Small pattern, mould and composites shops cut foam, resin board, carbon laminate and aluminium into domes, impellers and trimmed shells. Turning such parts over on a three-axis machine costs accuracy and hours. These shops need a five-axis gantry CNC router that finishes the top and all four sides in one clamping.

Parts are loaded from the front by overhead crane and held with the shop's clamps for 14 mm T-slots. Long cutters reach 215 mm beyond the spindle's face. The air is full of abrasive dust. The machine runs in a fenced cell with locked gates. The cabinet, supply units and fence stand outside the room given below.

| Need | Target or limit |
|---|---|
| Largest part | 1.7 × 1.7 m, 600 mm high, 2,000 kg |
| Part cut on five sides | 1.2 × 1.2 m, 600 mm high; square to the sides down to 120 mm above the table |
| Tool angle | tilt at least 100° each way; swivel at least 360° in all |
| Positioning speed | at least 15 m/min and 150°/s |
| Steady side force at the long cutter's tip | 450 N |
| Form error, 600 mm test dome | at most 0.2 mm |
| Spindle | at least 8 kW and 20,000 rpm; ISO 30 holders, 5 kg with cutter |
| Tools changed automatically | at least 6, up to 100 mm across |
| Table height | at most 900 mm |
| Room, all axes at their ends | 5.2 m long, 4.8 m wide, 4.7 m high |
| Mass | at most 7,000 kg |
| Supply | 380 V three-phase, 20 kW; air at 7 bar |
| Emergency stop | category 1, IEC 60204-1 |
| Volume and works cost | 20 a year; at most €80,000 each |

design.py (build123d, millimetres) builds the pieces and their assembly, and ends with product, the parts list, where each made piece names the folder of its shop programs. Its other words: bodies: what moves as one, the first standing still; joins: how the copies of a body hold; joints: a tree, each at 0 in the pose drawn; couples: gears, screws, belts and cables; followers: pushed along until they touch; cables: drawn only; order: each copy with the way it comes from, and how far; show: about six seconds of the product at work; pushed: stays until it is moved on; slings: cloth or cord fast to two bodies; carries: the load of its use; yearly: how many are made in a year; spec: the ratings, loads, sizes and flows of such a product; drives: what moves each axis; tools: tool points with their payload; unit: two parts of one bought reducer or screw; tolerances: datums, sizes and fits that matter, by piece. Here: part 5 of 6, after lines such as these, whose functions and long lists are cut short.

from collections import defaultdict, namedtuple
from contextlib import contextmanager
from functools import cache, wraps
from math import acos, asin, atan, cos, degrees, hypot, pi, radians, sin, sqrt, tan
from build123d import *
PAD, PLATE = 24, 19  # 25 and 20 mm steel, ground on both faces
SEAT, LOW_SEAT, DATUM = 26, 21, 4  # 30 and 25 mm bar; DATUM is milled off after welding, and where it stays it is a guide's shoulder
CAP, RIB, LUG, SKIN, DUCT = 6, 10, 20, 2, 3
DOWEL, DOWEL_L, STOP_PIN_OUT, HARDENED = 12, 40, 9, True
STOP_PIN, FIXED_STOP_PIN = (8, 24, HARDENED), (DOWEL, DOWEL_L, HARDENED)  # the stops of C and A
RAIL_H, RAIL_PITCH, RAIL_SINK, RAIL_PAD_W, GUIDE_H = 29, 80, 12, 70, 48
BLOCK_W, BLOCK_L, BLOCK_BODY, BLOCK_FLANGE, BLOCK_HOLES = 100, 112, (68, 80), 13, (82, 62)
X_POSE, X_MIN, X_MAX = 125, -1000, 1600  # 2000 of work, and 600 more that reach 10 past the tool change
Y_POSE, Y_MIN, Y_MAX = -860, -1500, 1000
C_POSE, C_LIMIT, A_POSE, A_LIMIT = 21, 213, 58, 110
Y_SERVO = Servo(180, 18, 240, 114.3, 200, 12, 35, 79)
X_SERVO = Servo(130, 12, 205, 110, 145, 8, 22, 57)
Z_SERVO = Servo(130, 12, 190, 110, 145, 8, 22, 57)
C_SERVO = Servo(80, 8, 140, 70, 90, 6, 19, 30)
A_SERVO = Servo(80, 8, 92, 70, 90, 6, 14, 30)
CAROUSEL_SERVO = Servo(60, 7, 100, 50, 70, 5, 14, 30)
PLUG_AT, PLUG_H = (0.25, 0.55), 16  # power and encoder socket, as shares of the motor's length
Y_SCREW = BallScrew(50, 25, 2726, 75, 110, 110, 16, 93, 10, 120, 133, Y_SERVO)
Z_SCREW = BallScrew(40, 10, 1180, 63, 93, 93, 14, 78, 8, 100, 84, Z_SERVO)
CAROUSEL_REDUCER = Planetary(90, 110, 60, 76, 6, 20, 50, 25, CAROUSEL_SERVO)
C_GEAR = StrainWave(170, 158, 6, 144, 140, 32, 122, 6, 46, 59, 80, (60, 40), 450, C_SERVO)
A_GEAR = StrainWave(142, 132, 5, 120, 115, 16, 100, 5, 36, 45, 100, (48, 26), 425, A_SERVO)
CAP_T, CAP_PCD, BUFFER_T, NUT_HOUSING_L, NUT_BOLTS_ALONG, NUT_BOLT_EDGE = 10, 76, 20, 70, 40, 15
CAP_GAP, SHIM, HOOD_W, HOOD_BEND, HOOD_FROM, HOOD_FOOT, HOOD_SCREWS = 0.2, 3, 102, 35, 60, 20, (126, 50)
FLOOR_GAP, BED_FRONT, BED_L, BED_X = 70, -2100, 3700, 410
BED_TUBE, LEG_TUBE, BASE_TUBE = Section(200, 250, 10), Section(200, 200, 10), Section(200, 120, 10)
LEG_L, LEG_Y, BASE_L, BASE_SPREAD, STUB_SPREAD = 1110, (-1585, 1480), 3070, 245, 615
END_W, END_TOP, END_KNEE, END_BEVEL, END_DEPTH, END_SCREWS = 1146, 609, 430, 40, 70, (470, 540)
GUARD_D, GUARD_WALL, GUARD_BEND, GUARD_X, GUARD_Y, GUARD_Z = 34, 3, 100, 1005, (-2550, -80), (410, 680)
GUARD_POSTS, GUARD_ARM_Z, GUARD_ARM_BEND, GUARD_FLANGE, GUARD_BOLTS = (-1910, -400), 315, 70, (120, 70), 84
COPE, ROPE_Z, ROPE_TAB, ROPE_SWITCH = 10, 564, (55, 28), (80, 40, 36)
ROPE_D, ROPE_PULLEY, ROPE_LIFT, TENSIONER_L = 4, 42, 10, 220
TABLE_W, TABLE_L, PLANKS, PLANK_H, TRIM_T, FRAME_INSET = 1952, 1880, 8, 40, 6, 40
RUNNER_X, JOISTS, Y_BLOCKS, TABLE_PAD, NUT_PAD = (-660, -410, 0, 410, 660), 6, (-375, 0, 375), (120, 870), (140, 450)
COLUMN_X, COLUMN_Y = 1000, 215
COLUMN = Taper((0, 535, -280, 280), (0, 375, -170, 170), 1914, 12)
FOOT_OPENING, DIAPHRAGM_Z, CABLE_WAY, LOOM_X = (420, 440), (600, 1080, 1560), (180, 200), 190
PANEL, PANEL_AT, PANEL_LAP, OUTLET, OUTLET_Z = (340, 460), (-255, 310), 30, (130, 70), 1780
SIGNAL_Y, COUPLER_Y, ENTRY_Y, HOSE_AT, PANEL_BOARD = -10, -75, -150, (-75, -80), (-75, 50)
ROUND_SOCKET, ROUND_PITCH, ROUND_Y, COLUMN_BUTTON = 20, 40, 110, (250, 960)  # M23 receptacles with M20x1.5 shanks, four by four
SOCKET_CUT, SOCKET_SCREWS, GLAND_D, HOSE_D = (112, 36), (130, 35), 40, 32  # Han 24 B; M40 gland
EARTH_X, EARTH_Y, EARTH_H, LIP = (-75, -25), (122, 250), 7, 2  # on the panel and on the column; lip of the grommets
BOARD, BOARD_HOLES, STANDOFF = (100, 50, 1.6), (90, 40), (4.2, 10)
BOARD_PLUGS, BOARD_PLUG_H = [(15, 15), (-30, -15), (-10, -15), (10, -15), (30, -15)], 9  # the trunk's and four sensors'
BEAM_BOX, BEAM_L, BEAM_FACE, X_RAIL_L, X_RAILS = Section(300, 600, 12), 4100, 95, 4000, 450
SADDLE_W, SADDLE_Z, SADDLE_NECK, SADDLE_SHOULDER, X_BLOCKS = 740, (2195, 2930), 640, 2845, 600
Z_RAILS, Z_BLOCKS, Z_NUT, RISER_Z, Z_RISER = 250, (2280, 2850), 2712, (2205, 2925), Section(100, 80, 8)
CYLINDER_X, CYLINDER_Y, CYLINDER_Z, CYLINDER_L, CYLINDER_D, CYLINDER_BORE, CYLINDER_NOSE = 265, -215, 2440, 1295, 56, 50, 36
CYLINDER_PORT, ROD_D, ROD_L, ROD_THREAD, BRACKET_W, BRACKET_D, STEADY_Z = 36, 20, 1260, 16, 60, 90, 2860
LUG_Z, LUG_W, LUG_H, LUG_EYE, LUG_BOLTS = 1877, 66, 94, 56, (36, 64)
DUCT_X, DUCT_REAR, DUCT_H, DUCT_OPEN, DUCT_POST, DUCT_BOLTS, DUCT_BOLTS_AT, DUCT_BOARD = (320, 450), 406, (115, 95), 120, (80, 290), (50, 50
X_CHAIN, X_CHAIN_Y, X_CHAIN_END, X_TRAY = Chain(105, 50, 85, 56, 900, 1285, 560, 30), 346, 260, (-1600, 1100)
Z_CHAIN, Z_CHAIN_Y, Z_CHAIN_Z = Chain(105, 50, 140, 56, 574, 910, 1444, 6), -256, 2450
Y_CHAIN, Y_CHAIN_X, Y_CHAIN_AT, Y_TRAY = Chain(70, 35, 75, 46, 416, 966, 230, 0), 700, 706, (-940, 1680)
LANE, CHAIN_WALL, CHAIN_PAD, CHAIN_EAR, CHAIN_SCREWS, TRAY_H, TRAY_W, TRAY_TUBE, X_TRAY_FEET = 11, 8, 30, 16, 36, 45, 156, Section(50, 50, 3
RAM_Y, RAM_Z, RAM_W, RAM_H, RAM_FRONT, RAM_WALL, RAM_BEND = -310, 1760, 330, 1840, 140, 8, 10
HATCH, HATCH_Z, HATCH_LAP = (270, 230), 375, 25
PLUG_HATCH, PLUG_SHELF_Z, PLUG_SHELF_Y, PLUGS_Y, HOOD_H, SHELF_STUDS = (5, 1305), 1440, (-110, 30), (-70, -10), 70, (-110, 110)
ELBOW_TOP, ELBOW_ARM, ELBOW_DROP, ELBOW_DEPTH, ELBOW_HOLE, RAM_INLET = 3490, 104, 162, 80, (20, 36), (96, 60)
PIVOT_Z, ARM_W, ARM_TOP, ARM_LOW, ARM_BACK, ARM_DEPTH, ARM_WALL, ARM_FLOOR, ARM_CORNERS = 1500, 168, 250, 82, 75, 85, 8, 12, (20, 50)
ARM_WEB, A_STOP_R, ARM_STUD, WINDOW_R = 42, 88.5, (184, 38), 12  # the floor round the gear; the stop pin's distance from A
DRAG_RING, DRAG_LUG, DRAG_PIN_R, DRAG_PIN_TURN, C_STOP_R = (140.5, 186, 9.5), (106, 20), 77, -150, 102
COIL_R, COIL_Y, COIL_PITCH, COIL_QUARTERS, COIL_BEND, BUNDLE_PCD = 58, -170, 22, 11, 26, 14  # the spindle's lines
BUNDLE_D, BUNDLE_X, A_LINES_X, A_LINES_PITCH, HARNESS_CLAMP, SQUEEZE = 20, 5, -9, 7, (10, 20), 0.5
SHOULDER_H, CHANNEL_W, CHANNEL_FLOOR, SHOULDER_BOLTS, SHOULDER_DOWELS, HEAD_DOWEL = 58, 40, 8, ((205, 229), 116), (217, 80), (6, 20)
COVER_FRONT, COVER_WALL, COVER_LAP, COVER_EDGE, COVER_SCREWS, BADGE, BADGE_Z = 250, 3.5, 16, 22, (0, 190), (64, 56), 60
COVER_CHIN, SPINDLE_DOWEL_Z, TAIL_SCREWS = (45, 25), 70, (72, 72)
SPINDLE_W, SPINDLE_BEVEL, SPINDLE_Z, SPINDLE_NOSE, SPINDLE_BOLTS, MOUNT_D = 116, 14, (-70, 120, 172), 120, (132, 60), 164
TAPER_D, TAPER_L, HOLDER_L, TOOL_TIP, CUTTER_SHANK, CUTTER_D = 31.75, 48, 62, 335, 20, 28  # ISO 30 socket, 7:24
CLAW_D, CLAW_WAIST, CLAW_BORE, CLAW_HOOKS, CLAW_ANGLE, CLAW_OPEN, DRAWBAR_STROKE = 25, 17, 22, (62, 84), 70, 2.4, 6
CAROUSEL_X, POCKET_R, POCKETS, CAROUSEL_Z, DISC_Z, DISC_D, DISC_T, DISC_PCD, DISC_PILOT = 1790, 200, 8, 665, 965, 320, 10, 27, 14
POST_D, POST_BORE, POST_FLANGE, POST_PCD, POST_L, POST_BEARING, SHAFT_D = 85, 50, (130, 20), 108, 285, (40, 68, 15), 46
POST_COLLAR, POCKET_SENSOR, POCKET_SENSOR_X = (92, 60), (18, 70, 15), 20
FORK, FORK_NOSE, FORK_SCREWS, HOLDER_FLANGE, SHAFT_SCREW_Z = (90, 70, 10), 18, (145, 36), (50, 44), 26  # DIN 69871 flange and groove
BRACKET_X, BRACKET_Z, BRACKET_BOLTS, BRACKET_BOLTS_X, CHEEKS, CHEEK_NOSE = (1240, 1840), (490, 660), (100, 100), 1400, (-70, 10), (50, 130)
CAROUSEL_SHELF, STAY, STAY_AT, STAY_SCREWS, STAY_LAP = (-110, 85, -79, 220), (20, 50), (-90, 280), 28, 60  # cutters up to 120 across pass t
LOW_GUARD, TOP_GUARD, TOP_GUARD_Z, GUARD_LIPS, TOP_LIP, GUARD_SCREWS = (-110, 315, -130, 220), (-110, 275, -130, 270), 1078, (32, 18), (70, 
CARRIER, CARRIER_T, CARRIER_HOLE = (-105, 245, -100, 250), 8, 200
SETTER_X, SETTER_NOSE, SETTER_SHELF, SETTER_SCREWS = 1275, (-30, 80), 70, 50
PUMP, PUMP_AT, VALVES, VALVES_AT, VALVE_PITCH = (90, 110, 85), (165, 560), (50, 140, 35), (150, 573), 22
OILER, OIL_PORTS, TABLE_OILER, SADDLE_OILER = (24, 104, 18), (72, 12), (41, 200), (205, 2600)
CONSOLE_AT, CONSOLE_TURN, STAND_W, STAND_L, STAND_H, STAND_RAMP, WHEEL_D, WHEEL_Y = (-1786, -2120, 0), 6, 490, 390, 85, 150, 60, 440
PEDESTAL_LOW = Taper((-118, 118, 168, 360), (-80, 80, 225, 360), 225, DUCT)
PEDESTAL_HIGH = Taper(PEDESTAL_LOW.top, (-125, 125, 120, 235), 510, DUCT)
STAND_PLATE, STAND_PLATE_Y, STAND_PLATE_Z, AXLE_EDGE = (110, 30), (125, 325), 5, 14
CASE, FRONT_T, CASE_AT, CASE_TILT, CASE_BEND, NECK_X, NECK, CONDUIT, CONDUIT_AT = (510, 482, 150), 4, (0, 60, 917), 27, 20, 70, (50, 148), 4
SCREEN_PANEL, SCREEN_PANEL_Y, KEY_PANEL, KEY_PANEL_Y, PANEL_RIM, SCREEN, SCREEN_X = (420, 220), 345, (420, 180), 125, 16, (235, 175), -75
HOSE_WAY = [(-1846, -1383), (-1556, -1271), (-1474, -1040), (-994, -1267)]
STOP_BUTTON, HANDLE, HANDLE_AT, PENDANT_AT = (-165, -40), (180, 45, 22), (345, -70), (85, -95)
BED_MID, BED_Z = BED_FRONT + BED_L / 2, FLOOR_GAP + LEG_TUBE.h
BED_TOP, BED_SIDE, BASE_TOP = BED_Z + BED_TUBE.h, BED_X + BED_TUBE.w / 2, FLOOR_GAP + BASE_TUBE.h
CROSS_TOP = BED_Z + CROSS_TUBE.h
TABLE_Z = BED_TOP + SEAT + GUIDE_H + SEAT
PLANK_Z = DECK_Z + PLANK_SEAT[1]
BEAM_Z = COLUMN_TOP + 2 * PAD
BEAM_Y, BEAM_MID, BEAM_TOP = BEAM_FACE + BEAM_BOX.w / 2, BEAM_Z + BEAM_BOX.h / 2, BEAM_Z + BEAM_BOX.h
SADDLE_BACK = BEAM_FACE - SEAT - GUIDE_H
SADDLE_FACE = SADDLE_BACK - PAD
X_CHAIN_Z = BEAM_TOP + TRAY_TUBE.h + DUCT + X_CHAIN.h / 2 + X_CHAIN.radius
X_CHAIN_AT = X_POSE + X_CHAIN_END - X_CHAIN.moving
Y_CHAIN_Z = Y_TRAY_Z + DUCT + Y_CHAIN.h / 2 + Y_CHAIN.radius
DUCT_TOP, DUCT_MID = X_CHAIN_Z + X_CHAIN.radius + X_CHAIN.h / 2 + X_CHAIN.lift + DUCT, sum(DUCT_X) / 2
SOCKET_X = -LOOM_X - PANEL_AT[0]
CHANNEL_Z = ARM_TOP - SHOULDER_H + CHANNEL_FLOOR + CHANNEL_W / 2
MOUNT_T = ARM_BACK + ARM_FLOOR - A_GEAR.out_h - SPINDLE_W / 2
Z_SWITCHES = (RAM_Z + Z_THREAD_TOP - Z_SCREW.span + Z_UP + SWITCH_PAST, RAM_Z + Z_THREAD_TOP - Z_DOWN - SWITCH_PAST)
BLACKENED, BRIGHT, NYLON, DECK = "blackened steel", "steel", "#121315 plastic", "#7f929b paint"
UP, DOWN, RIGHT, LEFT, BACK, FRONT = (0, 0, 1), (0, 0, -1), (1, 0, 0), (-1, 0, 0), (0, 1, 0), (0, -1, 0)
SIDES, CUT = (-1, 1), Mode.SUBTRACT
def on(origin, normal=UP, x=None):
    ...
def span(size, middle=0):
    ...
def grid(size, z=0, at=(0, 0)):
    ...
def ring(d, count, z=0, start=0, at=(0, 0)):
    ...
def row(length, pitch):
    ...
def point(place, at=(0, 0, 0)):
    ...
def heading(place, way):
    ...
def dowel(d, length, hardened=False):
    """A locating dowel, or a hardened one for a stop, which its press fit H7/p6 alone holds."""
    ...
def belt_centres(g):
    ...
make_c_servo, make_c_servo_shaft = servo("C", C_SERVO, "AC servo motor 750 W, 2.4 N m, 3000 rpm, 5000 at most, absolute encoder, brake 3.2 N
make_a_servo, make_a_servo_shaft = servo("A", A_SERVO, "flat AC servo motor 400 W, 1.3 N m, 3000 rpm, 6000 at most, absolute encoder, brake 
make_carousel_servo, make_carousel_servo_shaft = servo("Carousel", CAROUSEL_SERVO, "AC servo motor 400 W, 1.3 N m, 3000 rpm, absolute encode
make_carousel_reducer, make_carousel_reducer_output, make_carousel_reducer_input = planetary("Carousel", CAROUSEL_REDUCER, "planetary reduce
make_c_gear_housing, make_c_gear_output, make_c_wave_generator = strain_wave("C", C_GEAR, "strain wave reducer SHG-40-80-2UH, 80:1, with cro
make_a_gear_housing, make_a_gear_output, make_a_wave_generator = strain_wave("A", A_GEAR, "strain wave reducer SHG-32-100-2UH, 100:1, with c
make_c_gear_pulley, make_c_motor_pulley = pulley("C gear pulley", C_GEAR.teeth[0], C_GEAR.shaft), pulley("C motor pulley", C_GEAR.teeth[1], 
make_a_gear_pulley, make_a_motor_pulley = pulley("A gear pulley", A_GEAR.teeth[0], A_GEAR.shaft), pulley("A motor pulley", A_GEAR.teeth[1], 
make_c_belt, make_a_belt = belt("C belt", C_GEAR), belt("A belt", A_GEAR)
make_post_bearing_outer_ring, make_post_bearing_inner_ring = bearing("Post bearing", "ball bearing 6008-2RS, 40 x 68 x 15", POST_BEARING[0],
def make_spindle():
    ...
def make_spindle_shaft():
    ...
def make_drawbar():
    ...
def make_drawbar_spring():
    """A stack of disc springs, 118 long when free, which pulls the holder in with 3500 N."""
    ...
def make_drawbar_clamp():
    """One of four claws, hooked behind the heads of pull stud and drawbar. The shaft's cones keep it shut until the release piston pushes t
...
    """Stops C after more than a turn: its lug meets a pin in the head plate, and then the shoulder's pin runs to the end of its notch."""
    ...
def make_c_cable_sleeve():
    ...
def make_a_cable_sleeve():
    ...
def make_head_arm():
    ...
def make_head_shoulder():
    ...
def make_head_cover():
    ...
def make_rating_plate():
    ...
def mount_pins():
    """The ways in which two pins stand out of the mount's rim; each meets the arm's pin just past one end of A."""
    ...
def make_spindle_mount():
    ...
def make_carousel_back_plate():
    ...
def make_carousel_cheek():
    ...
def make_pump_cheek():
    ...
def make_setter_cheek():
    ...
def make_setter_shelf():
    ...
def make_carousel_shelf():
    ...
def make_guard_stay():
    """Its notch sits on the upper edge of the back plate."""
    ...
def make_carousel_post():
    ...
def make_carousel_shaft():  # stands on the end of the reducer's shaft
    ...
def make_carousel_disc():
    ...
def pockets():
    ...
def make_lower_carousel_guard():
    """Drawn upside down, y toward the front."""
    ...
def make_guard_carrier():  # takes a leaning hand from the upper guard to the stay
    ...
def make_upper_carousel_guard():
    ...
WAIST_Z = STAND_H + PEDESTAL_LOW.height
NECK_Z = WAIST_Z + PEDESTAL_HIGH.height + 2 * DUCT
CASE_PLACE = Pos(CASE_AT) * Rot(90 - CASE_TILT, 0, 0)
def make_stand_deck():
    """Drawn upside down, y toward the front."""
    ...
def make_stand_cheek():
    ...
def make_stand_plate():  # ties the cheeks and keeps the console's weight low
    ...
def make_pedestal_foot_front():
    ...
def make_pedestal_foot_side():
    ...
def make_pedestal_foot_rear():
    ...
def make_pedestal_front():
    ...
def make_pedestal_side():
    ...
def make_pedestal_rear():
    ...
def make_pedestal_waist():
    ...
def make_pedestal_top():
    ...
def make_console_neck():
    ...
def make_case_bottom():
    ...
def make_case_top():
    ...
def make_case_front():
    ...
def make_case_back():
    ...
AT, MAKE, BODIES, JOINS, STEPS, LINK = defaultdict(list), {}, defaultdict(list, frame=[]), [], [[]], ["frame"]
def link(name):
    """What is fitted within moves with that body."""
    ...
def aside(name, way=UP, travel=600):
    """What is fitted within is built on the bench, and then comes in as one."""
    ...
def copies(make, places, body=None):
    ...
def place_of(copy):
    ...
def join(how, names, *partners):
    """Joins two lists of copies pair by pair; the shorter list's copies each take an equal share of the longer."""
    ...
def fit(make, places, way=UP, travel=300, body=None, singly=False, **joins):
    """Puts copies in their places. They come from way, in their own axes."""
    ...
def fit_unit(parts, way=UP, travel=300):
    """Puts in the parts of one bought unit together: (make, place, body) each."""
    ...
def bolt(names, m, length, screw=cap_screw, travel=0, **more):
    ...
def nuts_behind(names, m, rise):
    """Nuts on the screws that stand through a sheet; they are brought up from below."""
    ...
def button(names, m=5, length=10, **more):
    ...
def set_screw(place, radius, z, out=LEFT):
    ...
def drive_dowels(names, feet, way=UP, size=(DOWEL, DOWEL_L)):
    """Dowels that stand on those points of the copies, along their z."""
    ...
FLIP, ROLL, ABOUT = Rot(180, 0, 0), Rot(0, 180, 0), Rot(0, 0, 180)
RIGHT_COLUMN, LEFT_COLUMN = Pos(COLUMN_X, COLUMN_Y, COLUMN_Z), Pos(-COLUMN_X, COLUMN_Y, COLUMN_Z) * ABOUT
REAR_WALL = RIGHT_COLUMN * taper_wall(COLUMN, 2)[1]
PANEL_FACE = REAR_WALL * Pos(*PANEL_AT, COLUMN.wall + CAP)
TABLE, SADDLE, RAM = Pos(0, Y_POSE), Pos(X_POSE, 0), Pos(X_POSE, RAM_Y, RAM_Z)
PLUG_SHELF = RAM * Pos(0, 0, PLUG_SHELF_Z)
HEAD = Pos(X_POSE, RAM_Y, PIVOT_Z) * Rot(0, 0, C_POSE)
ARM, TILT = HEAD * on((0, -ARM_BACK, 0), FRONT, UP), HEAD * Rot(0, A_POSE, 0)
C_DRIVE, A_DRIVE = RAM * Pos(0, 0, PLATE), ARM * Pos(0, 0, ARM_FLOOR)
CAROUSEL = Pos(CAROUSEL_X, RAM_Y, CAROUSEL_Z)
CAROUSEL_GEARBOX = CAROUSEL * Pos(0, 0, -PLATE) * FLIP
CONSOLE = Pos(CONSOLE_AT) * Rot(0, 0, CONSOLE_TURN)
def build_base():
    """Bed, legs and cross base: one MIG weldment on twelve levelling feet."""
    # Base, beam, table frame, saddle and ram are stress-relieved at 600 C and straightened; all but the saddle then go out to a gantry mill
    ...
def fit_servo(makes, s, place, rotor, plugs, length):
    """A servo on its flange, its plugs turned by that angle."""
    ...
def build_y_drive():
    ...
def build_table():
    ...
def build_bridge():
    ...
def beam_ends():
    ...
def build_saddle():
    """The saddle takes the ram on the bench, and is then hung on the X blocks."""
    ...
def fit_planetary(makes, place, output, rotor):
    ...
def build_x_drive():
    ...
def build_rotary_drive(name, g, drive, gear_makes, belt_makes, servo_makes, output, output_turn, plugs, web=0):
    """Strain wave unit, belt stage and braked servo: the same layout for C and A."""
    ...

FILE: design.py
def build_head():
    """Shoulder, arm and spindle mount get their pins on the bench, so that no press load goes through a gear's bearing."""
    nose = TILT * Pos(0, 0, -SPINDLE_NOSE)
    with link("ram"):
        with aside("C drive", DOWN, 300):
            plate = fit(make_head_plate, RAM)
            build_rotary_drive("C", C_GEAR, C_DRIVE, (make_c_gear_housing, make_c_gear_output, make_c_wave_generator), (make_c_gear_pulley, make_c_motor_pulley, make_c_belt),
                               (make_c_servo, make_c_servo_shaft), "head", C_POSE, 0)
            drive_dowels(plate, [(-C_STOP_R, 0, -STOP_PIN_OUT)], DOWN, FIXED_STOP_PIN)
        bolt(plate, 10, 25, travel=60)
        drive_dowels(plate, head_dowels(0), DOWN)
    fit(make_drag_ring, HEAD * Pos(0, 0, ARM_TOP), DOWN, 100, "drag ring")
    with link("head"):
        fit(make_c_cable_sleeve, C_DRIVE, DOWN, 100)
        with aside("shoulder", DOWN, 300):
            shoulder = fit(make_head_shoulder, HEAD)
            drive_dowels(shoulder, ring(2 * DRAG_PIN_R, 1, ARM_TOP + STOP_PIN_OUT - STOP_PIN[1], DRAG_PIN_TURN), size=STOP_PIN)
            fit(dowel(*HEAD_DOWEL), [ARM * Pos(SHOULDER_DOWELS[0], y, -HEAD_DOWEL[1] / 2) for y in span(SHOULDER_DOWELS[1])], UP, 30, press=[shoulder])
        bolt(shoulder, C_GEAR.out_screw, 55, travel=100)
        with aside("arm", heading(ARM, UP), 300):
            arm = fit(make_head_arm, ARM)
            drive_dowels(arm, [(A_STOP_R, 0, SPINDLE_W / 2 + 1 - ARM_BACK)], size=FIXED_STOP_PIN)
        bolt(arm, 10, 60)
        fit(make_earth_stud, ARM * Pos(*ARM_STUD, ARM_WEB), UP, 20)
        fit(make_harness_clamp, ARM * Pos(CHANNEL_Z, 0, HARNESS_CLAMP[0]), UP, ARM_DEPTH, press=[arm])
        build_rotary_drive("A", A_GEAR, A_DRIVE, (make_a_gear_housing, make_a_gear_output, make_a_wave_generator), (make_a_gear_pulley, make_a_motor_pulley, make_a_belt),
                           (make_a_servo, make_a_servo_shaft), "spindle", 90 - A_POSE, -90, ARM_WEB - ARM_FLOOR)
        cover = fit(make_head_cover, ARM)
        button(cover, 4, 10)
        fit(make_rating_plate, ARM * Pos(BADGE_Z, 0, COVER_FRONT - ARM_BACK), glue=[cover])
    with link("spindle"):
        fit(make_a_cable_sleeve, A_DRIVE, DOWN, 100)
        with aside("spindle mount", heading(TILT, BACK), 300):
            mount = fit(make_spindle_mount, TILT * on((0, -SPINDLE_W / 2 - MOUNT_T, 0), BACK))
            drive_dowels(mount, [(0, SPINDLE_DOWEL_Z, MOUNT_T - HEAD_DOWEL[1] / 2)], size=HEAD_DOWEL)
            fit(dowel(*STOP_PIN), [place_of(mount[0]) * on(out * (MOUNT_D / 2 + STOP_PIN_OUT - STOP_PIN[1]) + (0, 0, MOUNT_T / 2), out) for out in mount_pins()], UP, 30, press=[mount])
        bolt(mount, A_GEAR.out_screw, 16)
        inside = [(make_spindle_shaft, nose), (make_drawbar_spring, nose), (make_drawbar, nose), *((make_drawbar_clamp, nose * Rot(0, 0, 90 * k)) for k in range(4))]
        housing, _, _, (bar,), *claws = fit_unit([(make_spindle, TILT, None), *((*part, "tool") for part in inside)], BACK)
        bolt(housing, 6, 25)
    with link("tool"):  # the holder goes in while the claws stand open; the nut closes the collet on the cutter
        with aside("tool", heading(nose, DOWN), 100):
            fit(make_tool_holder, nose, DOWN)
            collet = fit(make_collet, nose * Pos(0, 0, -HOLDER_L), DOWN, 60)
            fit(make_collet_nut, nose * Pos(0, 0, -HOLDER_L), DOWN, 60)
            fit(make_cutter, nose, DOWN, 60, clamp=[collet])
        STEPS[-1][-1]["aside"] = {bar: heading(nose, (0, 0, -DRAWBAR_STROKE)), **{claw: heading(place_of(claw), (CLAW_OPEN, 0, -DRAWBAR_STROKE)) for claw, in claws}}

def build_carousel():
    cheek_at = lambda x: on((x, RAM_Y, 0), RIGHT)
    setter, bearing_place = Pos(SETTER_X, RAM_Y, CAROUSEL_Z), CAROUSEL * Pos(0, 0, POST_L - POST_BEARING[2])
    wall_face = RIGHT_COLUMN * taper_wall(COLUMN, 0)[1] * Pos(0, 0, COLUMN.wall)
    with aside("carousel bracket", heading(wall_face, UP)):
        back = fit(make_carousel_back_plate, wall_face)
        cheeks = [n for make, x in zip((make_carousel_cheek, make_pump_cheek), CHEEKS) for n in fit(make, cheek_at(CAROUSEL_X + x), LEFT, weld=[back])]
        shelf = fit(make_carousel_shelf, CAROUSEL * Pos(0, 0, -PLATE), weld=[cheeks])
        fit(make_guard_stay, cheek_at(CAROUSEL_X + STAY_AT[0] - STAY[0] / 2), RIGHT, weld=[back])
        setter_cheek = fit(make_setter_cheek, cheek_at(SETTER_X - RIB / 2), LEFT, weld=[back])
        fit(make_setter_shelf, setter * Pos(0, 0, -PLATE), weld=[setter_cheek])
    bolt(back, 12, 35)
    button(fit(make_tool_setter, setter), 5, 16)
    button(fit(make_valve_island, cheek_at(SETTER_X + RIB / 2) * Pos(VALVES_AT), UP, 60), 5, 16)
    button(fit(make_oil_pump, cheek_at(CAROUSEL_X + CHEEKS[1] + RIB) * Pos(PUMP_AT)), 5, 16)
    fit_planetary((make_carousel_reducer, make_carousel_reducer_output, make_carousel_reducer_input), CAROUSEL_GEARBOX, "carousel", "carousel rotor")
    bolt(shelf, 6, 20)
    motor = CAROUSEL_GEARBOX * Pos(0, 0, CAROUSEL_REDUCER.length) * FLIP
    fit_servo((make_carousel_servo, make_carousel_servo_shaft), CAROUSEL_SERVO, motor, "carousel rotor", -90, 16)
    with link("carousel"):
        shaft = fit(make_carousel_shaft, CAROUSEL)
        set_screw(CAROUSEL, CAROUSEL_REDUCER.shaft / 2 - 2, SHAFT_SCREW_Z)
    post = fit(make_carousel_post, CAROUSEL, UP, 330)
    bolt(post, 8, 30)
    outer, inner = fit_unit([(make_post_bearing_outer_ring, bearing_place, None), (make_post_bearing_inner_ring, bearing_place, "carousel")])
    join("press", outer + inner, post + shaft)
    button(fit(make_lower_carousel_guard, CAROUSEL * Pos(0, 0, DUCT) * FLIP, DOWN, 400))
    with link("carousel"):
        top = CAROUSEL * Pos(0, 0, DISC_Z - CAROUSEL_Z)
        bolt(fit(make_carousel_disc, top), 6, 20)
        bolt(fit(make_tool_fork, [top * turn * Pos(POCKET_R, 0, DISC_T) for turn in pockets()]), 6, 20)
    with aside("upper guard"):
        carrier = fit(make_guard_carrier, CAROUSEL * Pos(0, 0, TOP_GUARD_Z - CARRIER_T - CAROUSEL_Z))
        guard = fit(make_upper_carousel_guard, CAROUSEL * Pos(0, 0, TOP_GUARD_Z + DUCT - CAROUSEL_Z) * FLIP, DOWN, weld=[carrier])
    bolt(guard, 8, 25)
    fit(make_pocket_sensor, place_of(guard[0]) * Pos(POCKET_SENSOR_X, 0) * FLIP, UP, 80)


def fit_board(wall_, place):
    """The sensor board on four standoffs; place lies on the sheet's far face."""
    fit(make_board_standoff, [place * Pos(at) for at in grid(BOARD_HOLES)], DOWN, 15, press=[wall_])
    bolt(fit(make_sensor_board, place * Pos(0, 0, STANDOFF[1]), UP, 20), 3, 6)


def build_wiring():
    studs = copies(make_earth_stud, [PANEL_FACE * Pos(x, EARTH_Y[1], -CAP - COLUMN.wall) * FLIP for x in EARTH_X])
    STEPS[-1].append({"put": studs, "path": [heading(PANEL_FACE, move) for move in ((0, 0, -20), (0, -120, 0), (0, 0, 200))]})
    with aside("connector panel", heading(PANEL_FACE, UP)):
        panel = fit(make_connector_panel, PANEL_FACE * Pos(0, 0, -CAP))
        fit_board(panel, PANEL_FACE * Pos(PANEL_BOARD) * FLIP)
        for make, y in zip((make_signal_socket, make_hose_coupler, make_cable_entry), (SIGNAL_Y, COUPLER_Y, ENTRY_Y)):
            button(fit(make, PANEL_FACE * Pos(SOCKET_X, y)), 4, 12)
        for make, places in ((make_power_inlet, POWER_AT), (make_encoder_socket, ENCODER_AT), (make_safety_socket, [SAFETY_AT]), (make_earth_stud, [MAIN_EARTH_AT])):
            fit(make, [PANEL_FACE * Pos(at) for at in places], UP, 20)
        fit(make_hose_gland, PANEL_FACE * Pos(HOSE_AT))
        fit(make_gland_nut, PANEL_FACE * Pos(*HOSE_AT, -CAP) * FLIP, UP, 20)
        fit(make_earth_stud, PANEL_FACE * Pos(EARTH_X[0], EARTH_Y[0], -CAP) * FLIP, UP, 20)
    button(panel, 5, 16)
    fit(make_outlet_grommet, REAR_WALL * Pos(-LOOM_X, OUTLET_Z, COLUMN.wall), UP, 40, snap=[["Cable column wall-1"]])
    fit(make_duct_grommet, SADDLE * Pos(DUCT_MID + 3.5 * LANE, Z_CHAIN_Y - Z_CHAIN.radius, ELBOW_TOP), UP, 40, "ram", snap=[["Ram duct-1"]])
    with link("saddle"):
        with aside("saddle duct", RIGHT):
            duct = fit(make_saddle_duct, SADDLE * on((0, 0, DUCT_TOP), DOWN, BACK))
            fit_board(duct, SADDLE * on((DUCT_X[1], DUCT_BOARD[0], DUCT_TOP - DUCT_BOARD[1]), LEFT))
        bolt(["Duct post-1"], 6, 30)
        nuts_behind(duct, 6, 150)
    x_place, z_place = on((X_CHAIN_AT, X_CHAIN_Y, X_CHAIN_Z), FRONT), SADDLE * on((DUCT_MID, Z_CHAIN_Y, Z_CHAIN_Z), RIGHT, UP)
    y_place = on((Y_CHAIN_X, Y_CHAIN_AT, Y_CHAIN_Z), LEFT)
    for fixed, moving, place, bodies in ((make_y_chain_fixed_run, make_y_chain_moving_run, y_place, ("frame", "table")), (make_x_chain_fixed_run, make_x_chain_moving_run, x_place, ("frame", "saddle")),
                                         (make_z_chain_fixed_run, make_z_chain_moving_run, z_place, ("saddle", "ram"))):
        STEPS[-1].append({"put": copies(fixed, place, bodies[0]) + copies(moving, place, bodies[1]), "in_place": "threaded"})  # rolled into place
    button(["Y chain fixed run-1", "X chain fixed run-1"], 5, 16, travel=60, singly=True)
    nuts_behind(["Y chain tray-1", "X chain tray-1"], 5, 20)
    button(["Y chain hanger-1"], body="table")
    button(duct, body="saddle")
    button(["Ram duct-1"], body="ram")


def build_covers():
    for make, s in ((make_left_beam_bellows, -1), (make_right_beam_bellows, 1)):
        button(fit(make, SADDLE * Pos(s * SADDLE_W / 2, 0, BEAM_Z), FRONT, 60), body="saddle")
    button(fit(make_beam_end_cover, [end * Pos(0, 0, BEAM_L / 2 + RIB + SKIN) * FLIP for end in beam_ends()], DOWN), 5, 20)
    with link("ram"):
        button(fit(make_ram_hatch, [RAM * on((0, -RAM_FRONT, HATCH_Z), FRONT), RAM * on((-RAM_W / 2, *PLUG_HATCH), LEFT, UP)], UP, 30))
    button(fit(make_bed_end_cover, [on((0, y, 0), (0, -s, 0)) for y, s in zip(span(BED_L + 2 * (RIB + END_DEPTH), BED_MID), SIDES)], DOWN))
    for s, name in zip(SIDES, ("left guard", "right guard")):
        side = lambda y, z: Pos(s * GUARD_X, y, z)
        with aside(name, (s, 0, 0), 90):
            rail_ = fit(make_guard_rail, side(0, 0))
            uprights = fit(make_guard_upright, [side(y, sum(GUARD_Z) / 2) * on((0, 0, 0), BACK, UP) for y in GUARD_POSTS], UP, 2000, singly=True, weld=[rail_])
            arms = fit(make_guard_arm, [side(y, GUARD_Z[0]) * on((0, 0, 0), (0, -s, 0)) for y in GUARD_POSTS], FRONT, weld=[rail_])
            flanges = fit(make_guard_flange, [on((s * BED_SIDE, y, GUARD_ARM_Z), (s, 0, 0)) for y in GUARD_POSTS], DOWN, weld=[arms])
            tab, eye = on((0, 0, ROPE_Z - ROPE_LIFT - CAP), UP, BACK), Pos(ROPE_TAB[0], 0, CAP)
            corner, anchor = side(GUARD_Y[0], 0) * tab, side(GUARD_POSTS[0], 0) * tab * ABOUT
            fit(make_rope_tab, corner, RIGHT, 50, weld=[rail_])
            if s < 0:
                fit(make_rope_tab, anchor, RIGHT, 50, weld=[uprights[:1]])
                bolt(fit(make_rope_tensioner, anchor * eye, UP, 30), 8, 16)
            else:
                seat = side(GUARD_POSTS[0] - GUARD_D / 2, ROPE_Z) * on((-CAP / 2, -ROPE_SWITCH[0] / 2 - LUG, 0), RIGHT, FRONT)
                fit(make_rope_switch_plate, seat, weld=[uprights[:1]])
                button(fit(make_rope_switch, seat * Pos(0, 0, CAP)), 5, 16)
            fit(make_rope_pulley, corner * eye, UP, 20)
            fit(make_rail_plug, [on((s * GUARD_X, GUARD_Y[1], z), BACK) for z in GUARD_Z], UP, 20, press=[rail_])
        bolt(flanges, 10, 30)


def build_console():
    case = CONSOLE * CASE_PLACE
    with aside("console"):
        cheeks = fit(make_stand_cheek, [CONSOLE * on((x - RIB / 2, 0, 0), RIGHT) for x in span(STAND_W - RIB)])
        fit(make_stand_plate, [CONSOLE * Pos(0, y, STAND_PLATE_Z) for y in STAND_PLATE_Y], weld=[cheeks[:1], cheeks[1:]])
        below = fit(make_stand_deck, CONSOLE * Pos(0, 0, STAND_H) * FLIP, DOWN, weld=[cheeks])
        storeys = ((PEDESTAL_LOW, STAND_H, make_pedestal_foot_front, make_pedestal_foot_side, make_pedestal_foot_rear, make_pedestal_waist),
                   (PEDESTAL_HIGH, WAIST_Z + DUCT, make_pedestal_front, make_pedestal_side, make_pedestal_rear, make_pedestal_top))
        for box, z, make_front, make_side, make_rear, make_lid in storeys:
            side = [CONSOLE * Pos(0, 0, z) * taper_wall(box, k)[1] for k in range(4)]
            sides = fit(make_side, [side[1], side[3] * Pos(0, 0, DUCT) * ROLL], RIGHT, weld=[below])
            faces = fit(make_front, side[0], RIGHT, weld=[below, sides]) + fit(make_rear, side[2], RIGHT, weld=[below, sides])
            below = fit(make_lid, CONSOLE * Pos(0, 0, z + box.height), weld=[sides, faces])
        necks = fit(make_console_neck, [CONSOLE * on((s * NECK_X - CAP / 2, 0, 0), RIGHT) for s in SIDES], BACK, weld=[below])
        bottom = fit(make_case_bottom, case * on((0, 0, -FRONT_T - CASE[2] / 2), BACK, RIGHT), weld=[necks])
        top = fit(make_case_top, case * on((0, CASE[1], -FRONT_T - CASE[2] / 2), FRONT), DOWN, weld=[bottom])
        fit(make_case_front, case * Pos(0, 0, -FRONT_T), weld=[bottom, top])
        fit(make_case_back, case * Pos(0, 0, -FRONT_T - CASE[2] - SKIN), DOWN, 100, weld=[bottom, top])
        fit(make_console_wheel, [CONSOLE * on((s * (STAND_W / 2 - RIB), WHEEL_Y, WHEEL_D / 2), (-s, 0, 0)) for s in SIDES], UP, 20)
        gland = CONSOLE * on((0, PEDESTAL_LOW.foot[3], STAND_H + GLAND_D), BACK)
        fit(make_hose_gland, gland)
        fit(make_gland_nut, gland * Pos(0, 0, -DUCT) * FLIP, UP, 120)
        fit(make_case_grommet, case * on((0, SKIN, -CONDUIT_AT), BACK), UP, 20, snap=[bottom])
        fit(make_console_handle, [case * on((s * CASE[0] / 2, *HANDLE_AT), (s, 0, 0)) for s in SIDES])
        bolt(top, 6, 16, travel=150, singly=True)
        screen_panel, key_panel = case * Pos(0, SCREEN_PANEL_Y), case * Pos(0, KEY_PANEL_Y)
        panels = fit(make_control_panel, screen_panel)
        fit(make_screen, screen_panel * Pos(SCREEN_X, 12, 4), glue=[panels])
        button(panels + fit(make_operating_panel, key_panel), 4, 12)
        pendant = case * on((CASE[0] / 2, *PENDANT_AT), RIGHT, DOWN)
        fit(make_pendant, pendant, magnet=[bottom])
        fit(make_stop_button, [key_panel * Pos(*STOP_BUTTON, 7), pendant * on((0, 85, 22), BACK)], UP, 25)
    x, z = COLUMN_BUTTON  # two more where the table passes the columns
    fit(make_stop_button, [REAR_WALL * Pos(-x, z, COLUMN.wall), place_of("Button column wall-1") * Pos(x, z, COLUMN.wall)], UP, 25)


# ---------------------------------------------------------------- cables and hoses, mostly

CABLES = []
POWER, SIGNAL, FLUID = range(3)
STUDS = ("saddle in", "saddle out", "ram out", "ram in", "head", "column in", "column out", "cabinet", "panel")  # the earth studs, as they are fitted
SHEATH, EARTH, AIR, WATER, OIL = "black rubber", "#9cc22e plastic", "#d9dde0 plastic", "#2f6fc0 plastic", "#e4dcc0 plastic"


def route(*way, across=LEFT):
    """Stations (body, point, direction, lanes' direction) along corners; a name in way sets the body, a number the bends' radius."""
    marks, stations, across = [], [], Vector(across)
    for item in way:
        if isinstance(item, str):
            body = item
        elif isinstance(item, int):
            radius = item
        else:
            marks.append((body, radius, Vector(item)))
    ways = [(b[2] - a[2]).normalized() for a, b in zip(marks, marks[1:])]
    for (body, radius, here), old, new in zip(marks, ways[:1] + ways, ways + ways[-1:]):
        angle = old.get_angle(new)
        if angle < 0.1:
            stations.append((body, here, old, across))
            continue
        pivot, start = Axis((0, 0, 0), old.cross(new)), here - old * radius * tan(radians(angle / 2))
        spoke = old.cross(pivot.direction) * radius
        for turn in (0, angle / 2, angle):
            at = start - spoke + spoke.rotate(pivot, turn)
            if (at - stations[-1][1]).length > 2:
                stations.append((body, at, old.rotate(pivot, turn), across.rotate(pivot, turn)))
        across = across.rotate(pivot, angle)
    return stations


def lane(stations, side=0, layer=0):
    return [(body, at + across * side + way.cross(across) * layer, way) for body, at, way, across in stations]


def cable(d, finish, *stretches):
    CABLES.append({"d": d, "finish": finish, "through": [[s[0], [round(v, 2) for v in s[1]], [round(v, 4) for v in s[2]]] for stretch in stretches for s in stretch]})


def into(plug, lead):
    """The last corner before a plug that looks along its z, and the plug."""
    return point(plug, (0, 0, lead)), point(plug)


def level(at, z):
    return Vector(at.X, at.Y, z)


def motor_plug(name, s, kind):
    return place_of(f"{name} servo-1") * on((0, s.flange / 2 + PLUG_H, -PLUG_AT[kind] * s.length), BACK)


def board_plug(board, k):
    return place_of(f"Sensor board-{board}") * Pos(*BOARD_PLUGS[k], BOARD[2] + BOARD_PLUG_H)


def socket_tail(at):
    return PANEL_FACE * on((*at, -10), DOWN)


def socket_pin(kind, side=0):
    return socket_tail((SOCKET_X + side, SIGNAL_Y if kind == SIGNAL else COUPLER_Y))


def motor_socket(name, kind):
    return socket_tail((POWER_AT, ENCODER_AT)[kind][MOTORS.index(name)])


def stud(name):
    return AT["Earth stud"][STUDS.index(name)] * Pos(0, 0, EARTH_H)


def entry(k):
    return PANEL_FACE * Pos(SOCKET_X, ENTRY_Y) * Pos(entry_holes(0)[k])


def from_panel(start, k):
    """Corners from a pin behind the connector panel to grommet k of its cable entry."""
    return *reversed(into(start, 90)), point(entry(k), (0, 0, -100))


def round_column(k, plug, lead):
    """Corners from grommet k down to the floor, under the cross base and up to a unit on the carousel's bracket."""
    out, (near, end), floor = point(entry(k), (0, 0, 80 + 8 * k)), into(plug, lead), FLOOR_GAP / 3
    x, z = BASE_L / 2 + 8 * k, min(near.Z, BRACKET_Z[0]) - 90
    return out, level(out, floor), (x - 30, COLUMN_Y - BASE_SPREAD, floor), (x, COLUMN_Y - BASE_SPREAD - 50, z), level(near, z + 20), near, end


def into_bed(k):
    """Corners from grommet k to the cable way on the bed's cross tubes."""
    out, x, z = point(entry(k), (0, 0, 120 + 15 * k)), BED_X - BED_TUBE.w / 2 - 15 * (k + 1), BASE_TOP + 20
    return out, level(out, z), (x, out.Y, z), Vector(x, out.Y, CROSS_TOP + 8)


def valve_port(k):
    return place_of("Valve island-1") * Pos(0, row(VALVES[1] - 32, VALVE_PITCH)[k], VALVES[2])


def pump_port(x):
    return place_of("Oil pump-1") * on((x, 16 - PUMP[1] / 2, PUMP[2] / 2), FRONT)


def oil_port(distributor, k):
    return place_of(f"Oil distributor-{distributor}") * Pos(0, row(*OIL_PORTS)[k], OILER[2])


def head_plug(finish, x, y=0):
    """Where a line meets the plug shelf's underside, at the connector or at the coupler."""
    return point(PLUG_SHELF, (x, PLUGS_Y[finish != SHEATH] + y, 0))


def lay_trunk():
    """Nineteen lines go up the right column and through the X chain; thirteen go on through the Z chain."""
    x, duct_x, outlet_z = COLUMN_X + LOOM_X, X_POSE + DUCT_MID, point(REAR_WALL, (0, OUTLET_Z, 0)).Z
    (low, high), (front, rear), behind, bottom = span(2 * X_CHAIN.radius, X_CHAIN_Z), span(2 * Z_CHAIN.radius, Z_CHAIN_Y), X_CHAIN_Y + 145, Z_CHAIN_Z - Z_CHAIN.radius
    loop_x, inlet_z = X_CHAIN_AT - X_CHAIN.radius, ELBOW_TOP - ELBOW_ARM / 2
    bridge = route("frame", 60, (x, COLUMN_Y, 900), (x, COLUMN_Y, outlet_z), (x, behind, outlet_z), (x, behind, low), 80, (x, X_CHAIN_Y, low),
                   "saddle", X_CHAIN.radius, (loop_x, X_CHAIN_Y, low), (loop_x, X_CHAIN_Y, high), (X_POSE + X_CHAIN_END, X_CHAIN_Y, high))
    duct = route("saddle", 80, bridge[-1][1], (duct_x, X_CHAIN_Y, high), (duct_x, X_CHAIN_Y - 90, high), across=BACK)[1:]
    chain = route("saddle", 52, duct[-1][1], (duct_x, rear, high), Z_CHAIN.radius, (duct_x, rear, bottom), (duct_x, front, bottom), "ram", (duct_x, front, Z_CHAIN_Z + Z_CHAIN.moving), across=RIGHT)[1:]
    ram = route("ram", 70, chain[-1][1], (duct_x, front, inlet_z), (X_POSE, front, inlet_z), (X_POSE, front, inlet_z - 80), across=RIGHT)[1:]

    def line(d, finish, source, number, layer, trunk, tail):
        side, layer = (number - 3.5) * LANE, 8 * layer
        middle = lane(trunk, side, layer)
        if isinstance(source, Location):
            start = [*reversed(into(source, 60))]
        else:  # from the valve island or the oil pump
            start = [*reversed(round_column(*source)), point(entry(source[0]), (0, 0, -60))]
        cable(d, finish, route("frame", 4 * d, *start, level(middle[0][1], start[-1].Z - 12), middle[0][1])[:-1], middle, tail(middle[-1][1]))

    def to_motor(name, s, kind, body, corners_):
        near, end = into(motor_plug(name, s, kind), 50)
        return lambda at: route(body, 35, at, *corners_(at, near), near, end)[1:]

    def to_cylinder(s):
        near, end = into(place_of(f"Balance cylinder-{(s + 3) // 2}") * on((0, CYLINDER_D / 2 - 1, CYLINDER_PORT), BACK), 35)
        return lambda at: route("saddle", 30, at, (at.X, DUCT_OPEN + 30 + 6 * s, at.Z), (near.X, DUCT_OPEN - 50 * (s < 0), DUCT_TOP - 90 + 10 * s), level(near, DUCT_TOP - 90), near, end)[1:]

    def to_shelf(finish):
        def tail(at):
            near, end = into(Pos(head_plug(finish, at.X - X_POSE, at.Y - front) + (0, 0, 10)), 30)
            return route("ram", 36, at, at - (0, 0, 30), near, end)[1:]

        return tail

    to_ram = bridge + duct + chain + ram
    for d, finish, source, number, layer in ((12, SHEATH, motor_socket("Spindle", POWER), 4, 1), (6, SHEATH, motor_socket("Spindle", SIGNAL), 4, -1),
                                             (8, WATER, socket_pin(FLUID), 3, 1), (8, WATER, socket_pin(FLUID, 3 * LANE), 5, 1),
                                             (6, AIR, (5, valve_port(0), 50), 1, 1), (6, AIR, (15, valve_port(4), 130), 1.5, 0)):  # the drawbar's air, and the sealing air
        line(d, finish, source, number, layer, to_ram, to_shelf(finish))
    for kind, layer in ((POWER, 1), (SIGNAL, -1)):
        line((7, 6)[kind], SHEATH, motor_socket("A", kind), 6, layer, to_ram, to_shelf(SHEATH))
        line((7, 6)[kind], SHEATH, motor_socket("C", kind), 2 + kind, layer, to_ram, to_motor("C", C_SERVO, kind, "ram", lambda at, near: [
            at - (0, 0, 30), *((at.X, RAM_Y + 60, at.Z - drop) for drop in (100, 300)), level(near, near.Z + 200) + (LANE * layer, 0, 0)]))
        line((10, 6)[kind], SHEATH, motor_socket("Z", kind), 7, layer, bridge + duct + chain, to_motor("Z", Z_SERVO, kind, "ram", lambda at, near: [level(at, ELBOW_TOP + 50), near + (RAM_W / 3, -80, 0)]))
        line((10, 6)[kind], SHEATH, motor_socket("X", kind), 0, layer, bridge, to_motor("X", X_SERVO, kind, "saddle", lambda at, near: [at + (45, 0, 0), (at.X + 45, near.Y + LANE * layer, at.Z)]))
    arrives, leaves = point(stud("saddle in")), point(stud("saddle out"))
    line(6, EARTH, stud("column out"), 2.5, 0, bridge + duct, lambda at: route("saddle", 25, at, (at.X, DUCT_OPEN, at.Z), (at.X, DUCT_OPEN, arrives.Z), (at.X, arrives.Y, arrives.Z), arrives)[1:])
    bond = lane(chain + ram, -LANE)
    first, last = bond[0][1], bond[-1][1]
    cable(6, EARTH, route("saddle", 25, leaves, (first.X, leaves.Y, leaves.Z), (first.X, SADDLE_BACK, leaves.Z), (first.X, SADDLE_BACK, first.Z), first)[:-1],
          bond, route("ram", 25, last, last - (0, 0, 30), *into(stud("ram in"), 40))[1:])
    for s, number in zip(SIDES, (1, 2)):
        line(8, AIR, (5 + number, valve_port(number), 50 + 20 * number), number, -1, bridge + duct, to_cylinder(s))
    near, end = into(board_plug(2, 0), 40)
    line(7, SHEATH, socket_pin(SIGNAL, 2 * LANE), 5, -1, bridge + duct, lambda at: route("saddle", 25, at, at + (0, -30, 0), near + (0, 50, 0), near, end)[1:])
    (before, inlet), y, z = into(oil_port(4, 5), 20), DUCT_OPEN / 2, DUCT_TOP - DUCT_H[0] - 16
    line(4, OIL, (14, pump_port(0), 40), 0.5, 0, bridge + duct, lambda at: route("saddle", 20, at, (at.X, y, at.Z), (at.X, y, z), (before.X, y, z), level(before, z), before, inlet)[1:])


def lay_head_harness():
    """Thin single cores and hoses from the plug shelf. They hang free for 1250 in the ram, which takes C's twist; for A they wind and unwind as a coil under the cover."""
    top, side = PLUG_SHELF_Z - HOOD_H - 110 + RAM_Z - PIVOT_Z, 2 * COIL_BEND + 2
    quarter = lambda k: COIL_Y - k * COIL_PITCH / 4
    coil = [point(HEAD, Vector(COIL_R, quarter(k), -COIL_R).rotate(Axis.Y, 90 * k)) for k in range(COIL_QUARTERS)]
    last, half = quarter(COIL_QUARTERS), COIL_QUARTERS // 2

    def down(x, *way):
        return route("ram", 32, point(HEAD, (x, 0, top)), "head", point(HEAD, (x, 0, CHANNEL_Z)), point(HEAD, (x, -ARM_BACK - ARM_WEB - 25, CHANNEL_Z)), *way, across=heading(HEAD, RIGHT))

    def hang(d, finish, k, stations, tail=()):
        start = point(stud("ram out")) if finish == EARTH else head_plug(finish, 9 * (k - 5)) - (0, 0, HOOD_H)
        cable(d, finish, route("ram", 25, start, start - (0, 0, 20), stations[0][1] + (0, 0, 20), stations[0][1])[:-1], stations, tail)

    to_spindle = down(BUNDLE_X, point(HEAD, (COIL_R, COIL_Y, CHANNEL_Z - 30)), COIL_R, *coil[:half], "spindle", *coil[half:], COIL_BEND,
                      *(point(HEAD, at) for at in [(side, last, COIL_R), (side, last, 0), (0, last, 0), (0, -SPINDLE_W / 2 - 3, 0)]))
    for k, (x, y, _) in enumerate(ring(BUNDLE_PCD, 8)):  # phases and earth lie between encoder cable, coolant and the drawbar's air
        hang(*((4.5, EARTH if k == 7 else SHEATH) if k % 2 else (6, (SHEATH, WATER, AIR, WATER)[k // 2])), k, lane(to_spindle, x, y))
    hang(4, AIR, 8, lane(to_spindle))
    for k, (d, finish, plug) in enumerate([(5, EARTH, stud("head")), (7, SHEATH, motor_plug("A", A_SERVO, POWER)), (6, SHEATH, motor_plug("A", A_SERVO, SIGNAL))]):
        neck = lane(down(A_LINES_X), 0, A_LINES_PITCH * (k - 1))
        at, (near, end) = neck[-1][1], into(plug, 50)
        way = [at + heading(HEAD, (0, -32, 0)), near] if finish == EARTH else [level(end, at.Z)]
        hang(d, finish, 8 + k, neck, route("head", 3 * d, at, *way, end)[1:])


def lay_branches():
    tail = lambda copy: place_of(copy) * Pos(0, 0, 20)
    for k, copy in enumerate(["Limit switch-3", "Long limit switch-1", "Long limit switch-2", "Limit switch-4"], 1):
        (near, end), (before, plug), z = into(tail(copy), 20), into(board_plug(2, k), 60), SADDLE_Z[1] + 6 * k
        gap = Vector(near.X + (20 if k > 1 else -20), SADDLE_BACK + 9 if near.Z < BEAM_TOP else near.Y, max(near.Z + 55, Z_SWITCHES[0] + 55))
        cable(4, SHEATH, route("saddle", 12, end, near, *[level(near, near.Z + 25)] * ("Long" in copy), gap, level(gap, z), level(before, z), before, plug))
    cable(7, SHEATH, route("frame", 25, *reversed(into(socket_pin(SIGNAL, -50), 60)), *into(board_plug(1, 0), 50)))
    in_bed = [(11, motor_socket("Y", POWER), motor_plug("Y", Y_SERVO, POWER)), (6, motor_socket("Y", SIGNAL), motor_plug("Y", Y_SERVO, SIGNAL)),
              (4, board_plug(1, 1), tail("Limit switch-1")), (4, board_plug(1, 2), tail("Limit switch-2"))]
    for k, (d, start, plug) in enumerate(in_bed):
        way, end = into_bed(k), point(plug)
        cable(d, SHEATH, route("frame", 36, *from_panel(start, k), *way, (way[-1].X, end.Y, way[-1].Z), (way[-1].X, end.Y, end.Z), end))
    way, end, y = into_bed(4), point(place_of("Rope switch-1"), (-ROPE_SWITCH[0] / 2, 0, ROPE_SWITCH[2] - 12)), GUARD_POSTS[0] + GUARD_D / 2 + 5
    cable(6, SHEATH, route("frame", 30, *from_panel(socket_tail(SAFETY_AT), 4), *way, (way[-1].X, y, way[-1].Z), (way[-1].X, y, BED_Z - 8), (BED_SIDE + 20, y, BED_Z - 8),
                           (BED_SIDE + 90, y, GUARD_ARM_Z), (end.X, y, GUARD_ARM_Z), (end.X, y, end.Z), end))
    outside = [(10, AIR, socket_pin(FLUID, -3 * LANE), valve_port(3), 110), (6, SHEATH, socket_pin(SIGNAL, LANE), place_of("Valve island-1") * on((0, 18 - VALVES[1] / 2, 22), FRONT), 40),
               (4, SHEATH, board_plug(1, 3), place_of("Tool setter-1") * on((18, 0, 25), RIGHT), 70), (5, SHEATH, board_plug(1, 4), pump_port(20), 40),
               *((7 - kind, SHEATH, motor_socket("Carousel", kind), motor_plug("Carousel", CAROUSEL_SERVO, kind), 60 - 20 * kind) for kind in (POWER, SIGNAL))]
    for k, (d, finish, start, plug, lead) in enumerate(outside, 8):
        cable(d, finish, route("frame", 32, *from_panel(start, k), *round_column(k, plug, lead)))
    (near, start), (before, plug) = into(place_of("Pocket sensor-1") * Pos(0, 0, POCKET_SENSOR[2]), 70), into(place_of("Valve island-1") * on((0, VALVES[1] / 2 - 17, 22), BACK), 30)
    x, y, z = CAROUSEL_X + STAY_AT[0], RAM_Y + STAY_AT[1] + STAY[1], BRACKET_Z[1] + 12
    cable(4, SHEATH, route("frame", 20, start, near, (x, y, near.Z), (x, y, z), (x - 50, y, z), (x - 90, before.Y, z), ((x + before.X) / 2, before.Y, BRACKET_Z[0] + 30), before + (60, 0, 0), before, plug))
    cable(7, EARTH, route("frame", 25, *reversed(into(stud("panel"), 50)), *into(stud("column in"), 40)))
    near, start = into(socket_tail(SAFETY_AT), 200)
    right, left = (into(place * on((0, 0, -20), DOWN), 140) for place in AT["Stop button"][2:])
    cable(6, SHEATH, route("frame", 30, start, near, *right))
    cable(6, SHEATH, route("frame", 30, start, near, level(near, FLOOR_GAP + 30), level(left[0], FLOOR_GAP + 30), *left))
    turns = [point(place, (-ROPE_PULLEY / 2, -s * ROPE_PULLEY / 2, ROPE_LIFT)) for place, s in zip(AT["Rope pulley"], SIDES)]
    anchor, switch = point(place_of("Rope tensioner-1"), (TENSIONER_L, 0, ROPE_LIFT)), point(place_of("Rope switch-1"), (ROPE_SWITCH[0] / 2, 0, ROPE_SWITCH[2] / 2))
    cable(ROPE_D, BRIGHT, route("frame", ROPE_PULLEY // 2, anchor, *turns, switch))

def lay_oil_lines():
    """From four distributors to all fourteen blocks and both ball nuts; the rack is greased by hand."""

    def oil(body, port, lead, corners_):
        near, start = into(port, lead)
        cable(4, OIL, route(body, 12, start, near, *corners_(near)))

    def nipple(block_, toward):
        sides = [into(place_of(block_) * on((s * BLOCK_BODY[0] / 2, 0, GUIDE_H / 2), (s, 0, 0)), 16) for s in SIDES]
        return min(sides, key=lambda side: (side[0] - toward).length)

    start, (low, high), loop, y = point(pump_port(-20)), span(2 * Y_CHAIN.radius, Y_CHAIN_Z), Y_CHAIN_AT + Y_CHAIN.radius, COLUMN_Y - 110
    below, inlet = into(oil_port(2, 0), 30)
    cable(6, OIL, route("frame", 40, start, level(start, BASE_TOP), (BASE_L / 2 + 80, y, 16), (COLUMN_X - 100, y, 16), (COLUMN_X - 100, y, low + 60), (Y_CHAIN_X, y, low + 60), (Y_CHAIN_X, y + 100, low),
                        "table", Y_CHAIN.radius, (Y_CHAIN_X, loop, low), (Y_CHAIN_X, loop, high), 20, (Y_CHAIN_X, below.Y, high), (Y_CHAIN_X, below.Y, below.Z), below, inlet))
    for n, s in enumerate(SIDES):
        for k in range(len(Y_BLOCKS)):
            x = s * (BED_X + 70 + 6 * k)
            _, end = nipple(f"Rail block-{2 * k + n + 1}", Vector(x, 0, 0))
            oil("table", oil_port(n + 1, k + 1), 14, lambda at: [(x, at.Y, at.Z), (x, end.Y, end.Z), end])
        for k in range(2):
            port, z = oil_port(n + 3, k), BEAM_MID + 3 - 6 * k
            x_block = min((f"Rail block-{7 + 2 * k + j}" for j in range(2)), key=lambda b: -s * place_of(b).position.X)
            oil("saddle", port, 15 + 6 * k, lambda at: [level(at, z), (at.X, SADDLE_BACK + 14, z), *nipple(x_block, at)])
            _, end = nipple(f"Z rail block-{2 * n + k + 1}", point(port))
            oil("saddle", oil_port(n + 3, k + 2), point(port).Y - end.Y, lambda at: [level(at, end.Z), end])
    x, y, z, (below, inlet) = BED_X + 88, Y_POSE + TABLE_OILER[1] / 2, TABLE_Z - SEAT - 9, into(oil_port(1, 0), 20)
    oil("table", oil_port(2, 5), 14, lambda at: [(x, at.Y, at.Z), (x, y, z), (-x - 6, y, z), (-x - 6, below.Y, below.Z), below, inlet])
    nut = point(place_of("Y ball nut-1"), (0, Y_SCREW.flange_d / 2, -Y_SCREW.flange_t / 2))
    oil("table", oil_port(1, 5), 14, lambda at: [(-x, at.Y, at.Z), (-x, y - 20, z), (0, y - 20, z), level(nut, z), nut])
    z, (before, inlet) = SADDLE_Z[1] + 15, into(oil_port(3, 5), 20)
    oil("saddle", oil_port(4, 4), 30, lambda at: [level(at, z), *((X_POSE - s * HOOD_W, SADDLE_FACE - 14, z) for s in SIDES), level(before, z), before, inlet])
    nut = Vector(X_POSE - Z_SCREW.flange_d / 2, SADDLE_FACE - Z_SCREW.seat_h, Z_NUT + (NUT_HOUSING_L + Z_SCREW.flange_t) / 2)
    oil("saddle", oil_port(3, 4), 30, lambda at: [level(at, z + 10), (nut.X - 16, at.Y, z + 10), (nut.X - 16, at.Y, nut.Z), nut - (16, 0, 0), nut])


def lay_console_cables():
    wall_gland, stand_gland = (place * on((0, 0, -14), DOWN) for place in AT["Hose gland"])
    (near, _), (behind, _), z, case = into(stand_gland, -110), into(wall_gland, -230), HOSE_D / 2 + 1, CONSOLE * CASE_PLACE
    x, y, high, low = BED_TUBE.w - BED_X, HOSE_WAY[-1][1], CROSS_TOP + HOSE_D, BASE_TOP + z + 6
    floor = [*((*at, z) for at in HOSE_WAY), (x, y, z), (x, y, high), (x, behind.Y, high), (-x, behind.Y, low), level(behind, low)]
    cable(HOSE_D, "#6f777d plastic", route("frame", 110, point(stand_gland), near, level(point(stand_gland, (0, 0, -240)), z), *floor, behind, point(wall_gland)))
    cable(12, SHEATH, route("frame", 40, *reversed(into(wall_gland, 70)), *into(socket_pin(SIGNAL), 70)))
    waist, top = (point(CONSOLE, (0, sum(rim[2:]) / 2, z)) for rim, z in ((PEDESTAL_HIGH.foot, WAIST_Z), (PEDESTAL_HIGH.top, NECK_Z)))
    for d, x, unit, depth in ((12, -9, "Control panel-1", 60), (12, 9, "Operating panel-1", 60), (6, 0, "Stop button-1", 20)):
        start, shift, plug = point(stand_gland), heading(CONSOLE, (x, 0, 0)), place_of(unit) * on((0, 0, -depth), DOWN)
        way = [start, level(waist, start.Z), waist, top, *(point(case, (0, y, -CONDUIT_AT)) for y in span(44)), *into(plug, CONDUIT_AT - depth)]
        cable(d, SHEATH, route("frame", 40, *(at + shift for at in way)))
    near, end = into(place_of("Pendant-1") * on((0, -85, 22), FRONT), 60)
    cable(4, SHEATH, route("frame", 25, end, point(place_of("Stop button-2"), (0, 0, -20))))
    cable(6, SHEATH, route("frame", 25, end, near, point(CONSOLE, (180, 280, NECK_Z - 200)), point(CONSOLE, (60, 330, NECK_Z - 200)), point(CONSOLE, (0, 270, NECK_Z + 12)),
                           *(point(case, (0, y, -z)) for y, z in ((-22, CONDUIT_AT + 14), (KEY_PANEL_Y - 40, CONDUIT_AT + 14), (KEY_PANEL_Y - 40, 60)))))


def put_together():
    for stage in (build_base, build_y_drive, build_table, build_bridge, build_saddle, build_x_drive, build_head, build_carousel,
                  build_wiring, build_covers, build_console, lay_trunk, lay_head_harness, lay_branches, lay_oil_lines, lay_console_cables):
        stage()


def axis(name, kind, carrier, moves, place, way=UP, **more):
    return {"name": name, "type": kind, "on": carrier, "moves": moves, "at": point(place), "axis": heading(place, way), **more}


def rotary_drive(name, carrier, g, drive):
    """The wave generator and the motor's rotor, each on its own bearings."""
    return [axis(f"{name} input", "hinge", carrier, f"{name} input", drive), axis(f"{name} rotor", "hinge", carrier, f"{name} rotor", drive * Pos(belt_centres(g), 0))]


def rotary_gearing(name, g, sense):
    return [{"follows": f"{name} input", "drive": name, "ratio": sense * g.ratio, "between": [f"{name} wave generator-1", f"{name} gear output-1"], "unit": True},
            {"follows": f"{name} rotor", "drive": f"{name} input", "between": [f"{name} motor pulley-1", f"{name} gear pulley-1"], "belt": f"{name} belt-1"}]


def drive(joint, motor, torque, gain, speed, peak=None, **more):
    """Rated torque of the motor times what its gearing makes of it; servos give two and a half times that at peak."""
    return {"joint": joint, "by": [f"{motor} servo-1", f"{motor} servo shaft-1"], "rated": round(torque * gain), "peak": peak or round(2.5 * torque * gain), "speed": speed, **more}


def cutting(swivel, tilt, radius=330, height=60, behind=300):
    reach, c, a = radius + TOOL_TIP, radians(swivel), radians(tilt)
    return {"X": round(reach * sin(a) * cos(c) - X_POSE), "Y": round(RAM_Y - reach * sin(a) * sin(c) - Y_POSE - behind),
            "Z": round(PLANK_Z + PLANK_H + height + reach * cos(a) - PIVOT_Z), "C": swivel - C_POSE, "A": tilt - A_POSE}


def balance_air(side):
    """From a balance cylinder's port to the underside of its piston."""
    x = X_POSE + side * CYLINDER_X
    return {"of": "air", "bar": 6, "bore": 6, "in": [x - side * (CYLINDER_D / 2 - 2), CYLINDER_Y, CYLINDER_Z + CYLINDER_PORT],
            "out": [x - side * (CYLINDER_BORE + ROD_D) / 4, CYLINDER_Y, LUG_Z + ROD_L]}


if __name__ == "__main__":
    put_together()
    assembly = Compound(children=[
        *[at * make_base_tube() for at in AT["Base tube"]],  # Base tube
        *[at * make_stub_tube() for at in AT["Stub tube"]],  # Stub tube
        *[at * make_leg_tube() for at in AT["Leg tube"]],  # Leg tube
        *[at * make_base_cap() for at in AT["Base cap"]],  # Base cap
        *[at * make_leg_cap() for at in AT["Leg cap"]],  # Leg cap
        *[at * make_base_brace() for at in AT["Base brace"]],  # Base brace
        *[at * make_riser_tube() for at in AT["Riser tube"]],  # Riser tube
        *[at * make_column_seat() for at in AT["Column seat"]],  # Column seat
        *[at * make_left_bed_tube() for at in AT["Left bed tube"]],  # Left bed tube
        *[at * make_right_bed_tube() for at in AT["Right bed tube"]],  # Right bed tube
        *[at * make_cross_tube() for at in AT["Cross tube"]],  # Cross tube
        *[at * make_bed_end_plate() for at in AT["Bed end plate"]],  # Bed end plate
        *[at * make_y_rail_pad() for at in AT["Y rail pad"]],  # Y rail pad
        *[at * make_bearing_plate() for at in AT["Bearing plate"]],  # Bearing plate
        *[at * make_thrust_plate() for at in AT["Thrust plate"]],  # Thrust plate
        *[at * make_y_motor_seat() for at in AT["Y motor seat"]],  # Y motor seat
        *[at * make_y_motor_plate() for at in AT["Y motor plate"]],  # Y motor plate
        *[at * make_y_switch_plate() for at in AT["Y switch plate"]],  # Y switch plate
        *[at * make_tray_foot() for at in AT["Tray foot"]],  # Tray foot
        *[at * make_y_chain_tray() for at in AT["Y chain tray"]],  # Y chain tray
        *[at * make_foot_lug() for at in AT["Foot lug"]],  # Foot lug
